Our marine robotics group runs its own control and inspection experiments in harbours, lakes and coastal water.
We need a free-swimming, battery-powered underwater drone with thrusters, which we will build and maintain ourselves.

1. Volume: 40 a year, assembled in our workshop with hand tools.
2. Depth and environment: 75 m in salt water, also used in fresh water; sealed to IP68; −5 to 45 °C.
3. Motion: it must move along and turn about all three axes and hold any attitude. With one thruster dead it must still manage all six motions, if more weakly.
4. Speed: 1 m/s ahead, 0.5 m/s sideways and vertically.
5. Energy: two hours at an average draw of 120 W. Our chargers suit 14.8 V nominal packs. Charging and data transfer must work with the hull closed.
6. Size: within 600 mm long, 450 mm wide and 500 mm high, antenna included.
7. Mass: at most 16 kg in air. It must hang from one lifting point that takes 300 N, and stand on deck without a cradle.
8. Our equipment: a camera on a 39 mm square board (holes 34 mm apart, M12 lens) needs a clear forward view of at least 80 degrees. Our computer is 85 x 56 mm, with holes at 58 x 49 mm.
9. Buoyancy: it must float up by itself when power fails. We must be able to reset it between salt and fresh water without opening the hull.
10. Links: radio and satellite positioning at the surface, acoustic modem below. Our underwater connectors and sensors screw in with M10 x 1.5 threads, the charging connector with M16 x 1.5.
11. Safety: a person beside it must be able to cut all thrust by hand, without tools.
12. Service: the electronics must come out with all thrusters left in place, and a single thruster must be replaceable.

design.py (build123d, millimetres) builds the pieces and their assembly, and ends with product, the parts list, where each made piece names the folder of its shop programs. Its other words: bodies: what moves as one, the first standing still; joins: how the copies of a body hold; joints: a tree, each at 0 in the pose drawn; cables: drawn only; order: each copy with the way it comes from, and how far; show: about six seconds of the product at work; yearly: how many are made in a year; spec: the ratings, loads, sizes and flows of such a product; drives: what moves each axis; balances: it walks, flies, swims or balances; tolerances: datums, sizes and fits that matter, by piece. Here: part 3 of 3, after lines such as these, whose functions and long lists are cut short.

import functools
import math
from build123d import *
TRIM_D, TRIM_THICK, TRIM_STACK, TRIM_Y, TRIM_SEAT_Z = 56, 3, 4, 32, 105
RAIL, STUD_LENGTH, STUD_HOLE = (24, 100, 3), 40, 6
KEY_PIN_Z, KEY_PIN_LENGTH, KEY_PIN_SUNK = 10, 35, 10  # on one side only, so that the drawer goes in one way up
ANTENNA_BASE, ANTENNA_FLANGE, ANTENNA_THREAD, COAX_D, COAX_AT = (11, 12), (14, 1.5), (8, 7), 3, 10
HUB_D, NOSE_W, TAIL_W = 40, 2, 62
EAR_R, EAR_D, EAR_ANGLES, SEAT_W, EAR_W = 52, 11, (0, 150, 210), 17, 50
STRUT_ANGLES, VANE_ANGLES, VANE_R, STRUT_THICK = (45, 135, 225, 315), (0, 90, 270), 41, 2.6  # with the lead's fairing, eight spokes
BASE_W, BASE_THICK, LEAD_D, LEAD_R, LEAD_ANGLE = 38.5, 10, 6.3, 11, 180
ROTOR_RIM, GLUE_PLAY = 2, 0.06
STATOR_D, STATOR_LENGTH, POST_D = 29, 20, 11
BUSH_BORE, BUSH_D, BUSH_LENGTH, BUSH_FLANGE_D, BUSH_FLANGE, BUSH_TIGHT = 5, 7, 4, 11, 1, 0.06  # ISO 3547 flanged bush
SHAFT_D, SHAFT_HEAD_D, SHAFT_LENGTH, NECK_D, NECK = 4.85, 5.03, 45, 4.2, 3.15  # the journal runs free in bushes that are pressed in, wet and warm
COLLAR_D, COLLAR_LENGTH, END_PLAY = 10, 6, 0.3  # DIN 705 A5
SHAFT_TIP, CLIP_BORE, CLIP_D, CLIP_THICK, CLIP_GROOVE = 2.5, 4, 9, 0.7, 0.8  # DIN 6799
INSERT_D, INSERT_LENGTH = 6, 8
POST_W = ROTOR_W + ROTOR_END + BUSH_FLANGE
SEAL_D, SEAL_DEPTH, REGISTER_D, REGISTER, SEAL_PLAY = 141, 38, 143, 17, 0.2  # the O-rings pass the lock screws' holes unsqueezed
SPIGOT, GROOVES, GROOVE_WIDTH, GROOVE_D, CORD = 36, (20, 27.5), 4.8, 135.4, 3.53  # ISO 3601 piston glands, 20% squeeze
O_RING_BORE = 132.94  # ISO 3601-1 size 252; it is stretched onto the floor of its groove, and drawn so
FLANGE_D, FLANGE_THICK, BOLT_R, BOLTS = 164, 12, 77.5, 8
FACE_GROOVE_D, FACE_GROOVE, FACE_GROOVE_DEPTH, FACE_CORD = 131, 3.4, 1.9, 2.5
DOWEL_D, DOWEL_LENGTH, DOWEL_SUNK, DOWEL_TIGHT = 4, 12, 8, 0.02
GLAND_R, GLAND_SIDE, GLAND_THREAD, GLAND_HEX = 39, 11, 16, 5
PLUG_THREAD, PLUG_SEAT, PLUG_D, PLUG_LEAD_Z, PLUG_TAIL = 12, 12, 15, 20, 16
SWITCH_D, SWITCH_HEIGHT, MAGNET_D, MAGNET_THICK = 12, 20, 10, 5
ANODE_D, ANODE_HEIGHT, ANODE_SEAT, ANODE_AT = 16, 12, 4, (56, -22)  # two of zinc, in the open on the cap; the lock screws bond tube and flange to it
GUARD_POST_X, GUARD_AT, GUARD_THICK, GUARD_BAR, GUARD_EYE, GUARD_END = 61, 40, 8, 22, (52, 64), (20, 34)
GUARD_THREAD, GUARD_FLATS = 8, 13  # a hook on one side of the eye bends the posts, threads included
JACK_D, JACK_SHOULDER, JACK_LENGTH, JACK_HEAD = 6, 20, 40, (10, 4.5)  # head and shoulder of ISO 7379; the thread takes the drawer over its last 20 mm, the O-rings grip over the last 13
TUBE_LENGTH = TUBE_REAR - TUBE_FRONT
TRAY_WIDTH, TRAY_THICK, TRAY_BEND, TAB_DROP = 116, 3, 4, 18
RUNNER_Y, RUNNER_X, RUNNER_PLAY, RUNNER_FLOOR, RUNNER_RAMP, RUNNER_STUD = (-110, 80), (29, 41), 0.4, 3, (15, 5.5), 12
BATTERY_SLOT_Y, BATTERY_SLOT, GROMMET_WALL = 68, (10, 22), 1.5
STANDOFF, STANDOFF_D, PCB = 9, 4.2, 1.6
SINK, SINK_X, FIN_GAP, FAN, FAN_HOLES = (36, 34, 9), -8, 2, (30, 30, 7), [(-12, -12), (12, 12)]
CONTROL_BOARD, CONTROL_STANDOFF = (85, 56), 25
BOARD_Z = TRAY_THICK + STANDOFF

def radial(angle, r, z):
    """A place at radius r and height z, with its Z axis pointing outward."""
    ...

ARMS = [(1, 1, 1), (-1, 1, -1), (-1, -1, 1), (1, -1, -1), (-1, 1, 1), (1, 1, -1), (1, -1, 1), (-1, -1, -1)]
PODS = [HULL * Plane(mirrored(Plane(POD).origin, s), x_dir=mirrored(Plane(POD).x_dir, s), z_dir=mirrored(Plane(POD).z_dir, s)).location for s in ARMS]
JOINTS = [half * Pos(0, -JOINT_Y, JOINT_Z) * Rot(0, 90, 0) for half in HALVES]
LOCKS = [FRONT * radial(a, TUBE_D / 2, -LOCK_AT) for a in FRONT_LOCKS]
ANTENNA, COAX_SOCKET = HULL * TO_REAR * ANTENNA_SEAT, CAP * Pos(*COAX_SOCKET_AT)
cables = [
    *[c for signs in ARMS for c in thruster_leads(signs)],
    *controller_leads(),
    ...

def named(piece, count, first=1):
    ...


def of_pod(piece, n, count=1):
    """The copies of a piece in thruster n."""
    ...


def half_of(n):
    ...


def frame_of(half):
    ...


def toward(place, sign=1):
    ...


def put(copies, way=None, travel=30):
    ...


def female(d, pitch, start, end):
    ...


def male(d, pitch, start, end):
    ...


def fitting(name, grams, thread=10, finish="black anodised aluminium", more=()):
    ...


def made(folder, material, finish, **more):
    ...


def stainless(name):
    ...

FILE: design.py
def thruster_steps(n):
    pod = PODS[n - 1]
    back, front, one = toward(pod), toward(pod, -1), lambda piece, count=1: of_pod(piece, n, count)
    rotor = [put(one("Rotor cap")), put(one("Motor shaft"), front, 55), put(one("Shaft clip"), toward(pod * radial(180, 0, 0)), 10), put(one("Motor rotor"), back, 50)]
    return [
        {"group": f"rotor {n}", "steps": rotor},
        {"group": f"thruster {n}", "steps": [
            put(one("Motor base")),
            put(one("Plain bearing", 2)[1], back, 10),
            put(one("Motor stator"), front, 35),
            put(one("Plain bearing", 2)[0], front, 10),
            put(f"@rotor {n}", front, 50),
            put(one("Shaft collar"), back, 15),
            put(one("Set screw"), toward(pod * radial(0, 0, 0)), 8),
            put(one("Tail cone"), back, 15),
            put(one("Cone screw", 2), back, 25),
            put(one("propeller"), front, 35),
            put(one("Propeller screw", 2), front, 20),
            put(one("nozzle"), front, 90),
            *[put(copy, toward(pod * radial(a, 0, 0)), 12) for copy, a in zip(one("Strut screw", 4), STRUT_ANGLES)],
        ]},
    ]


def frame_steps(half):
    pods = [n for n in THRUSTERS if half_of(n) == half]
    return {"group": f"half {half}", "steps": [put(frame_of(half)), *[put(of_pod("Thread insert", n, 3), toward(PODS[n - 1]), 12) for n in pods], *([put(RING_INSERTS[half], AHEAD, 12)] if half in RING_INSERTS else [])]}


def joint_steps(half):
    out = toward(JOINTS[half - 1])
    back = [-v for v in out]
    return [put(f"Frame washer-{2 * half - 1}", out, 5), put(f"Frame bolt-{half}", out, 35), put(f"Frame washer-{2 * half}", back, 12), put(f"Frame nut-{half}", back, 12)]


THRUSTERS = range(1, 9)
AHEAD, AFT, UP, DOWN, RIGHT, LEFT = [0, -1, 0], [0, 1, 0], [0, 0, 1], [0, 0, -1], [1, 0, 0], [-1, 0, 0]
SIDES = ((1, RIGHT), (2, LEFT))
RING_INSERTS = {2: named("Thread insert", 2, 25), 1: named("Thread insert", 2, 27)}  # in each half of the front frame
ORANGE, BLACK, ANODISED = "#f07818 paint", "black plastic", "black anodised aluminium"
ALLOY = "aluminium 6061-T6"


def drive(way, turns):
    """Runs the eight propellers for a thrust or a turn of the body; way gives each one's share from its corner."""
    return [t + 1080 * way(*signs) * math.prod(signs) for t, signs in zip(turns, ARMS)]


show, turns = [], [0] * 8
for way in (lambda x, y, z: y, lambda x, y, z: x, lambda x, y, z: z, lambda x, y, z: x * z, lambda x, y, z: y * z, lambda x, y, z: x * y):  # surge, sway, heave, roll, pitch, yaw
    turns = drive(way, turns)
    show.append({"move": {f"propeller {n}": t for n, t in zip(THRUSTERS, turns)}, "seconds": 1.2, "steady": True})

product = {
    "name": "Underwater drone (AUV) with eight vectored thrusters",
    "yearly": 40,
    "pieces": {
        "Float": made("float", "foam", "#17191c"),  # rigid closed-cell polyurethane subsea foam of 0.2 g/cm3, for 90 m, sealed all over
        "Frame half": made("frame_half", "resin", ORANGE),
        "Rear frame half": made("rear_frame_half", "resin", ORANGE),
        "Nose ring": made("nose_ring", "resin", ORANGE),
        "Seam key": made("seam_key", "resin", ORANGE),
        "Clamp shoe": made("clamp_shoe", "resin", ORANGE),
        "Cable guard": made("cable_guard", "aluminium 5052-H32", ANODISED),
        "Drawer runner": made("drawer_runner", "PA12", BLACK),
        "Camera carrier": made("camera_carrier", "resin", ORANGE),
        "Stop key": made("stop_key", "PA12", "red plastic"),
        "Right nozzle": made("right_nozzle", "resin", "black paint"),
        "Left nozzle": made("left_nozzle", "resin", "black paint"),
        "Right propeller": made("right_propeller", "PA12", BLACK),
        "Left propeller": made("left_propeller", "PA12", BLACK),
        "Motor base": made("motor_base", "PA12", BLACK),
        "Tail cone": made("tail_cone", "PA12", BLACK),
        "Rotor cap": made("rotor_cap", "stainless steel 316", "stainless steel"),
        "Motor shaft": made("motor_shaft", "stainless steel 316", "stainless steel"),
        "Pressure tube": made("pressure_tube", ALLOY, ANODISED),
        "Front flange": made("front_flange", ALLOY, ANODISED),
        "Dome retainer": made("dome_retainer", "stainless steel 316", "black paint"),  # steel, to hold the nose down against the air in the dome; painted all over, which parts it from the flange
        "Rear cap": made("rear_cap", ALLOY, ANODISED),
        "Dome gasket": made("dome_gasket", "rubber EPDM", "black rubber"),
        "Keel bar": made("keel_bar", "stainless steel 316", "stainless steel"),
        "Jack nut": made("jack_nut", "stainless steel 316", "stainless steel"),
        "Trim weight": made("trim_weight", "stainless steel 316", "stainless steel"),
        "Trim rail": made("trim_rail", "stainless steel 316", "stainless steel"),
        "Tray": made("tray", "aluminium 5052-H32", "aluminium"),
        "Tray bracket": made("tray_bracket", "aluminium 5052-H32", "aluminium"),
        "Battery strap": made("battery_strap", "aluminium 5052-H32", "aluminium"),
        "Battery pad": made("battery_pad", "foam", "dark grey"),
        "Strap liner": made("strap_liner", "rubber EPDM", "black rubber"),
        "Power board": made("power_board", "FR4", "green"),
        "Control board": made("control_board", "FR4", "green"),
        "Motor stator": {"bought": "frameless sensorless brushless outrunner motor 3625, potted, 16 V 390 W 24 A, 0.5 N m, 3500 rpm", "finish": BLACK, "material": "electrical steel M270-35A", "grams": 68},
        "Motor rotor": {"bought": "frameless sensorless brushless outrunner motor 3625, potted, 16 V 390 W 24 A, 0.5 N m, 3500 rpm", "finish": "black paint", "material": "stainless steel 430", "grams": 52},
        "Plain bearing": {"bought": "flanged polymer plain bearing 5 x 7 x 5, water-lubricated, with flushing grooves", "material": "acetal (POM)", "finish": "grey plastic", "grams": 0.3},
        "Shaft collar": {**stainless("shaft collar DIN 705 A5"), "grams": 2.6, "threads": [female(3, 0.5, (BUSH_BORE / 2, 0, COLLAR_LENGTH / 2), (COLLAR_D / 2, 0, COLLAR_LENGTH / 2))]},
        "Thread insert": {**stainless("bond-in threaded insert M4 x 8"), "grams": 1, "threads": [female(4, 0.7, (0, 0, INSERT_LENGTH), (0, 0, 0))]},
        "Dome window": {"bought": "optical acrylic dome 136 x 5 with flange, rated 200 m", "material": "acrylic", "finish": "clear", "grams": 174},
        "Hull O-ring": {"bought": f"ORING {O_RING_BORE}x{CORD}", "material": "rubber NBR"},
        "Dome O-ring": {"bought": f"ORING {FACE_GROOVE_D}x{FACE_CORD}", "material": "rubber NBR"},
        "Thruster socket": fitting("keyed bulkhead socket M10 with O-ring, 3 pins 25 A, rated 300 m", 11, more=[male(PLUG_THREAD, 1, GLAND_HEX, PLUG_SEAT)]),
        "Thruster plug": {"bought": "keyed right-angle plug with O-ring, swivel head and M12 coupling nut, 3 pins 25 A, rated 300 m", "finish": BLACK, "grams": 8, "threads": [female(PLUG_THREAD, 1, (0, 0, GLAND_HEX + 0.5), (0, 0, PLUG_SEAT))]},
        "Grommet": {"bought": f"oval rubber grommet {BATTERY_SLOT[1]} x {BATTERY_SLOT[0]} for {TRAY_THICK} mm sheet", "material": "rubber EPDM", "finish": "black rubber", "grams": 1},
        "Stop switch": {**fitting("magnetic stop switch M10 with O-ring and keeper, reed contact 0.5 A", 22, finish="stainless steel"), "material": "stainless steel 430"},
        "Depth sensor": fitting("depth and temperature sensor M10 with O-ring, 30 bar, I2C 3.3 V", 12),
        "Acoustic modem": fitting("acoustic modem and pinger M10 with O-ring, USB 5 V 1.5 W, rated 300 m", 35, finish="black rubber"),
        "Radio module": {"bought": "Wi-Fi and GNSS module with diplexer and coaxial socket for an external antenna, self-adhesive, USB 5 V", "finish": BLACK, "grams": 4},
        "Antenna": {"bought": "potted Wi-Fi and GNSS stub antenna, 45 degree swivel neck M8 with O-ring, rated 300 m", "finish": BLACK, "grams": 20, "threads": [male(ANTENNA_THREAD[0], 1, 0, -ANTENNA_THREAD[1])]},
        "Antenna base": {**stainless("potted coaxial antenna socket M8 with lead, rated 300 m"), "grams": 6, "threads": [female(ANTENNA_THREAD[0], 1, (0, 0, ANTENNA_FLANGE[1]), (0, 0, -ANTENNA_THREAD[1]))]},
        "Antenna socket": fitting("coaxial bulkhead socket M10 with O-ring, 50 ohm, rated 300 m", 11, more=[male(PLUG_THREAD, 1, GLAND_HEX, PLUG_SEAT)]),
        "Antenna plug": {"bought": "coaxial right-angle plug with O-ring, swivel head and M12 coupling nut, 50 ohm, rated 300 m", "finish": BLACK, "grams": 7, "threads": [female(PLUG_THREAD, 1, (0, 0, GLAND_HEX + 0.5), (0, 0, PLUG_SEAT))]},
        "Phase plug": {"bought": "keyed plug with 3 latching crimp contacts, 30 A", "finish": "yellow plastic", "grams": 3},

        "Anode": {"bought": f"zinc anode {ANODE_D} x {ANODE_HEIGHT} with cast-in sleeve", "material": "zinc", "finish": "zinc steel", "grams": 10},
        "Cooling fan": {"bought": "fan 30 x 30 x 7, 5 V 0.6 W", "finish": BLACK, "grams": 7},
        "Guard post": {"bought": f"hexagon spacer M{GUARD_THREAD} x {GUARD_AT}, male and female", "material": ALLOY, "finish": ANODISED, "grams": 16, "threads": [female(GUARD_THREAD, 1.25, (0, 0, GUARD_AT), (0, 0, GUARD_AT - 10)), male(GUARD_THREAD, 1.25, 0, -8)]},
        "Jack screw": {**stainless(f"captive shoulder screw {JACK_D} x {JACK_SHOULDER}, thread M5 x {JACK_LENGTH - JACK_SHOULDER}, with groove for a clip"), "grams": 10, "threads": [male(5, 0.8, -JACK_SHOULDER, -JACK_LENGTH)]},
        "Vent valve": fitting("vacuum port and pressure relief valve M10 with O-ring, opens at 0.3 bar", 15),
        "Charge socket": fitting("wet-mate bulkhead socket M16, 8 pins, with O-ring and blanking plug", 70, 16, "black rubber"),
        "Key magnet": {"bought": f"MAGNET {MAGNET_D}x{MAGNET_THICK}"},  # epoxy-coated
        "Leak probe": {"bought": "leak probe with sponge tip", "finish": "yellow plastic", "grams": 2},
        "Battery": {"bought": "lithium-ion battery 4S4P 21700, 14.8 V 20 Ah 296 Wh, with 70 A protection board, 80 A fuse and thermistor", "finish": "blue plastic", "grams": 1400},
        "Speed controller": {"bought": "reversible sensorless speed controller (ESC), 7 to 26 V 45 A, with current limit, thermal cut-back and keyed motor header", "finish": "blue plastic", "grams": 20},
        "Computer": {"bought": "single-board vision computer 5 V 10 W with heat sink", "finish": "dark grey", "grams": 90, "threads": [female(2.5, 0.45, (SINK_X + x, y, PCB + SINK[2]), (SINK_X + x, y, PCB + 2)) for x, y in FAN_HOLES]},
        "Camera": {"bought": "camera module 38 x 38 with M12 lens, 3.3 V", "finish": "aluminium", "grams": 22},
        "Compass": {"bought": "attitude unit with gyroscope, accelerometer and compass, 5 V", "finish": "dark grey", "grams": 25},
        "Standoff": {"bought": f"STANDOFF M3x{BOARD_Z}"},
        "Computer standoff": {"bought": f"STANDOFF M2.5x{BOARD_Z}"},
        "Trim stud": stainless(f"ISO4017 M4x{STUD_LENGTH}"),
        "Runner stud": {"bought": f"STUD M4x{RUNNER_STUD}"},
        "Board spacer": {"bought": f"hexagon spacer M2.5 x {CONTROL_STANDOFF}, male and female", "material": "brass C360", "finish": "nickel", "grams": 4.3, "threads": [female(2.5, 0.45, (0, 0, CONTROL_STANDOFF), (0, 0, CONTROL_STANDOFF - 7)), male(2.5, 0.45, 0, -6)]},
        # Screws in metal threads have a polyamide locking patch (DIN 267-28), which their names leave out
        **{name: stainless("ISO7380 M3x8") for name in ("Lock screw", "Tray screw", "Propeller screw")},
        **{name: stainless("ISO7380 M3x6") for name in ("Strap screw", "Board screw", "Carrier screw")},
        "Guard screw": stainless(f"ISO7380 M{GUARD_THREAD}x16"),
        "Ring screw": stainless("ISO7380 M4x16"),
        "Bracket screw": stainless("ISO7380 M4x10"),
        "Keel screw": stainless("ISO7380 M4x25"),
        "Cap lock screw": stainless("ISO4762 M4x8"),
        "Anode screw": stainless("ISO7380 M3x12"),
        "Fan screw": stainless("ISO7380 M2.5x12"),
        "Key pin": stainless(f"ISO2338 {DOWEL_D}x{KEY_PIN_LENGTH}"),
        "Spacer screw": stainless("ISO7380 M2.5x6"),
        **{name: stainless(f"ISO2338 {DOWEL_D}x{DOWEL_LENGTH}") for name in ("Flange dowel", "Frame dowel")},
        "Retainer screw": stainless("ISO10642 M3x25"),
        "Key screw": stainless("ISO4762 M3x20"),
        "Thruster screw": stainless("ISO7380 M4x40"),
        "Strut screw": {**stainless("countersunk thread-forming screw for plastics 3 x 10"), "grams": 0.5, "threads": [male(3, -1.35, -2, -10)]},
        "Cone screw": stainless("TAPPING 2.9x9.5"),
        "Set screw": stainless("ISO4026 M3x3"),
        "Camera screw": stainless("TAPPING 2.2x6.5"),
        "Frame bolt": stainless("ISO4762 M4x30"),
        "Frame washer": stainless("ISO7089 M4"),
        "Spring washer": stainless("DIN137 M4"),
        **{name: stainless(f"DIN6799 {CLIP_BORE}") for name in ("Shaft clip", "Jack clip")},
        **{name: stainless("ISO10511 M4") for name in ("Frame nut", "Trim nut", "Runner nut")},
    },
    "bodies": {
        "hull": ["Pressure tube-1"],
        **{f"rotor {n}": [c for piece, count in (("Motor rotor", 1), ("Rotor cap", 1), ("Motor shaft", 1), ("Shaft clip", 1), ("Shaft collar", 1), ("Set screw", 1), ("propeller", 1), ("Propeller screw", 2)) for c in of_pod(piece, n, count)] for n in THRUSTERS},
    },
    "joins": [
        *[[c, "Front flange-1", "press"] for c in named("Flange dowel", 2)],
        *[[c, "Tray-1", "press"] for piece in ("Standoff", "Computer standoff") for c in named(piece, 4)],
        *[[c, "Trim rail-1", "weld"] for c in named("Trim stud", 2)],  # TIG, round the heads, before the rail is bonded in
        *[[f"Phase plug-{n}", f"Speed controller-{n}", "press"] for n in THRUSTERS],
        *[[f"Runner stud-{k}", f"Battery strap-{k}", "press"] for k in (1, 2)],
        *[[f"Jack nut-{k}", f"Rear frame half-{k}", "glue"] for k in (1, 2)],
        *[[f"Strap liner-{k}", f"Battery strap-{k}", "glue"] for k in (1, 2)],
        ["Key pin-1", "Rear frame half-2", "glue"],
        ["Trim rail-1", "Float-2", "glue"],
        *[[c, "Tray-1", "glue"] for c in [*named("Speed controller", 8), "Battery pad-1"]],  # thermal tape under the controllers, and the pad's own adhesive
        *[[c, "Drawer runner-1", "glue"] for c in named("Leak probe", 2)],
        ["Radio module-1", "Camera carrier-1", "glue"],
        ["Antenna base-1", "Rear frame half-1", "glue"],
        *[[c, frame_of(half), "glue"] for half, inserts in RING_INSERTS.items() for c in inserts],
        ["Compass-1", "Camera carrier-1", "glue"],
        ["Key magnet-1", "Stop key-1", "glue"],
        ["Key magnet-1", "Stop switch-1", "magnet"],
        *[[c, frame_of(half_of(n)), "glue"] for n in THRUSTERS for c in of_pod("Thread insert", n, 3)],
        *[[c, f"Motor base-{n}", "press"] for n in THRUSTERS for c in of_pod("Plain bearing", n, 2)],  # rotor cap and collar trap their flanges
        *[[f"Motor stator-{n}", f"Motor base-{n}", "glue"] for n in THRUSTERS],
        *[[f"Motor shaft-{n}", f"Rotor cap-{n}", "press"] for n in THRUSTERS],
        *[[f"Motor rotor-{n}", f"Rotor cap-{n}", "glue"] for n in THRUSTERS],
    ],
    "joints": [{"name": f"propeller {n}", "type": "hinge", "on": "hull", "moves": f"rotor {n}", "at": list((pod * Pos(0, 0, BASE_W)).position), "axis": toward(pod)} for n, pod in zip(THRUSTERS, PODS)],
    "drives": [{"joint": f"propeller {n}", "by": [f"Motor stator-{n}", f"Motor rotor-{n}"], "rated": 0.5, "peak": 0.8, "speed": 21000} for n in THRUSTERS],
    "balances": True,
    "cables": cables,
    "order": [
        *[step for n in THRUSTERS for step in thruster_steps(n)],
        *[frame_steps(half) for half in (1, 2, 3, 4)],
        {"group": "rear frame", "steps": [
            put("@half 3"),
            put(named("Frame dowel", 2, 3), RIGHT, 12),
            put("@half 4", RIGHT, 20),
            *joint_steps(3),
            *joint_steps(4),
            *[put(f"Jack nut-{k}", way, 15) for k, way in SIDES],
            put("Key pin-1", AFT, 15),
            put("Antenna base-1", toward(ANTENNA), 20),
        ]},
        {"group": "rail", "steps": [put("Trim rail-1"), put(named("Trim stud", 2), UP, 45)]},
        {"group": "lower float", "steps": [put("Float-2"), put("@rail", UP, 45)]},
        *[{"group": f"strap {k}", "steps": [put(f"Battery strap-{k}"), put(f"Runner stud-{k}", UP, 15), put(f"Strap liner-{k}", UP, 15)]} for k in (1, 2)],
        {"group": "nose", "steps": [
            put("Front flange-1"),
            *[put(f"Flange dowel-{k}", way, 12) for k, way in SIDES],
            put("Hull O-ring-1", AFT, 25),
            put("Hull O-ring-2", AFT, 15),
            *[put(c, AHEAD, 80) for c in ("Dome O-ring-1", "Dome window-1", "Dome gasket-1", "Dome retainer-1")],
            put(named("Retainer screw", BOLTS), AHEAD, 30),
        ]},
        {"group": "camera", "steps": [put("Camera carrier-1"), put("Camera-1", AFT, 25), put(named("Camera screw", 4), AFT, 12), put("Radio module-1", AFT, 10), {"put": ["Compass-1"], "path": [[0, 0, 5], [0, -45, 0]]}]},
        {"group": "tray", "steps": [
            put("Tray-1"),
            put([*named("Standoff", 4), *named("Computer standoff", 4)], DOWN, 15),
            put("Grommet-1", UP, 10),
            put(named("Speed controller", 4), UP, 10),
            put([*named("Speed controller", 4, 5), "Battery pad-1"], DOWN, 25),
            put("Battery-1", DOWN, 25),
            *[put(f"@strap {k}", DOWN, 55) for k in (1, 2)],
            put(named("Strap screw", 4), DOWN, 12),
            put("Drawer runner-1", DOWN, 15),
            put(named("Runner nut", 2), DOWN, 15),
            put(named("Leak probe", 2), DOWN, 10),
            put(["Power board-1", "Computer-1"], UP, 10),
            put("Cooling fan-1", UP, 10),
            put(named("Fan screw", 2), UP, 15),
            put(named("Board spacer", 4), UP, 12),
            put("Control board-1", UP, 10),
            put([*named("Board screw", 4), *named("Spacer screw", 4)], UP, 12),
            put("@camera", AHEAD, 30),
            put(named("Carrier screw", 2), AHEAD, 55),
        ]},
        {"group": "drawer", "steps": [
            put("Rear cap-1"),
            *[put(c, AFT, 25) for c in [*named("Thruster socket", 8), "Charge socket-1", "Antenna socket-1", "Stop switch-1", "Depth sensor-1", "Acoustic modem-1", "Vent valve-1", *named("Anode", 2), *named("Anode screw", 2)]],
            put("Hull O-ring-3", AHEAD, 25),
            put("Hull O-ring-4", AHEAD, 15),
            put(named("Tray bracket", 2), AHEAD, 45),
            put(named("Bracket screw", 2), AHEAD, 75),
            put("@tray", AHEAD, 50),
            put(named("Tray screw", 4), UP, 12),
            put(named("Phase plug", 4), UP, 15),
            put(named("Phase plug", 4, 5), DOWN, 15),
            put(named("Guard post", 2), AFT, 15),
            put("Cable guard-1", AFT, 15),
            put(named("Guard screw", 2), AFT, 20),
        ]},
        {"group": "key", "steps": [put("Stop key-1"), put("Key magnet-1", AHEAD, 20)]},
        {"group": "tube", "steps": [put("Pressure tube-1"), put("@nose", AHEAD, 55), *[put(f"Lock screw-{k}", toward(lock), 12) for k, lock in enumerate(LOCKS, 1)]]},
        put("@half 1"),
        put(named("Frame dowel", 2), LEFT, 12),
        put("@half 2", LEFT, 90),
        *joint_steps(1),
        *joint_steps(2),
        put(named("Keel bar", 2), AFT, 25),
        *[step for k, way in SIDES for step in (put(f"Spring washer-{k}", way, 8), put(f"Keel screw-{k}", way, 14))],
        *[{"put": [c], "path": [[0, 110, 0], [0, 0, rise]]} for c, rise in (("Float-1", 220), ("@lower float", -220))],
        put("@rear frame", AFT, 160),
        *[step for k, way in SIDES for step in (put(f"Spring washer-{k + 2}", way, 20), put(f"Keel screw-{k + 2}", way, 25))],
        *[step for k, way in SIDES for step in (put(f"Seam key-{k}", way, 25), put(f"Key screw-{k}", way, 30))],
        put("@tube", AHEAD, 400),
        put("Nose ring-1", AHEAD, 110),
        put(named("Ring screw", 4), AHEAD, 35),
        # Each thruster comes with lead and plug; a cord draws the plug aft into a channel of the rear ring, where it lies clear of the drawer. The plugs are listed where they are screwed on
        *[step for n, pod in zip(THRUSTERS, PODS) for step in (put(f"@thruster {n}", toward(pod), 95), put(f"Clamp shoe-{n}", toward(pod), 20), put(of_pod("Thruster screw", n, 3), toward(pod), 60))],
        put("@drawer", AFT, 430),
        put(named("Jack screw", 2), AFT, 45),
        *[put(f"Jack clip-{k}", way, 20) for k, way in ((1, LEFT), (2, RIGHT))],
        # The vacuum of the leak test holds the cap on its shoulder while its lock screws go in
        *[put(f"Cap lock screw-{k}", way, 55) for k, way in SIDES],
        put([*named("Thruster plug", 8), "Antenna plug-1"], AFT, 65),
        put("Antenna-1", toward(ANTENNA), 25),
        *[put(named("Trim weight", 2, 2 * k + 1), DOWN, 30) for k in range(TRIM_STACK)],
        put(named("Trim nut", 2), DOWN, 15),
        put("@key", AFT, 25),
    ],
    "show": show,
    "tolerances": {
        # The hull's sizes hold after anodising
        "Pressure tube": {"general": "ISO 2768-mK", "features": [{"at": [d / 2, 0, at], "size": "H8", "ra": ra} for d, z, ra in ((SEAL_D, GROOVES[1], 0.8), (REGISTER_D, REGISTER / 2, 1.6)) for at in (z, TUBE_LENGTH - z)]},
        **{piece: {"general": "ISO 2768-mK", "features": [
            *[{"at": [GROOVE_D / 2, 0, -z - GROOVE_WIDTH / 2], "size": "h9", "ra": 1.6} for z in GROOVES],
            *[{"at": [(d - SEAL_PLAY) / 2, 0, -z], "size": "h8"} for d, z in ((REGISTER_D, REGISTER / 2), (SEAL_D, GROOVES[0] - 1), (SEAL_D, GROOVES[1] - 1), (SEAL_D, SPIGOT - 3))],
        ]} for piece in ("Front flange", "Rear cap")},
        "Motor base": {"features": [{"at": [(POST_D - GLUE_PLAY) / 2, 0, (POST_W + BASE_W) / 2], "size": "h9"}]},
        "Motor shaft": {"features": [{"at": [SHAFT_D / 2, 0, SHAFT_LENGTH / 2], "size": "h6", "ra": 0.4}]},
    },
    "spec": {
        "grams": 12800,
        "depth_m": 75, "ip": 68, "volts": 14.8, "watts": 120, "run_hours": 2, "use": "underwater, salt water", "celsius": [-5, 45], "rpm": 3500,
        "flows": [{"of": "water", "bar": 0.15, "in": list((PODS[0] * Pos(0, 30, NOSE_W + 4)).position), "out": list((PODS[0] * Pos(0, 30, EAR_W)).position), "bore": 10}],
        "loads": [{"on": of_pod("propeller", n)[0], "newtons": 51, "way": toward(PODS[n - 1], -1)} for n in (1, 7)] + [{"on": "Cable guard-1", "newtons": 300, "way": AFT}],
    },
}
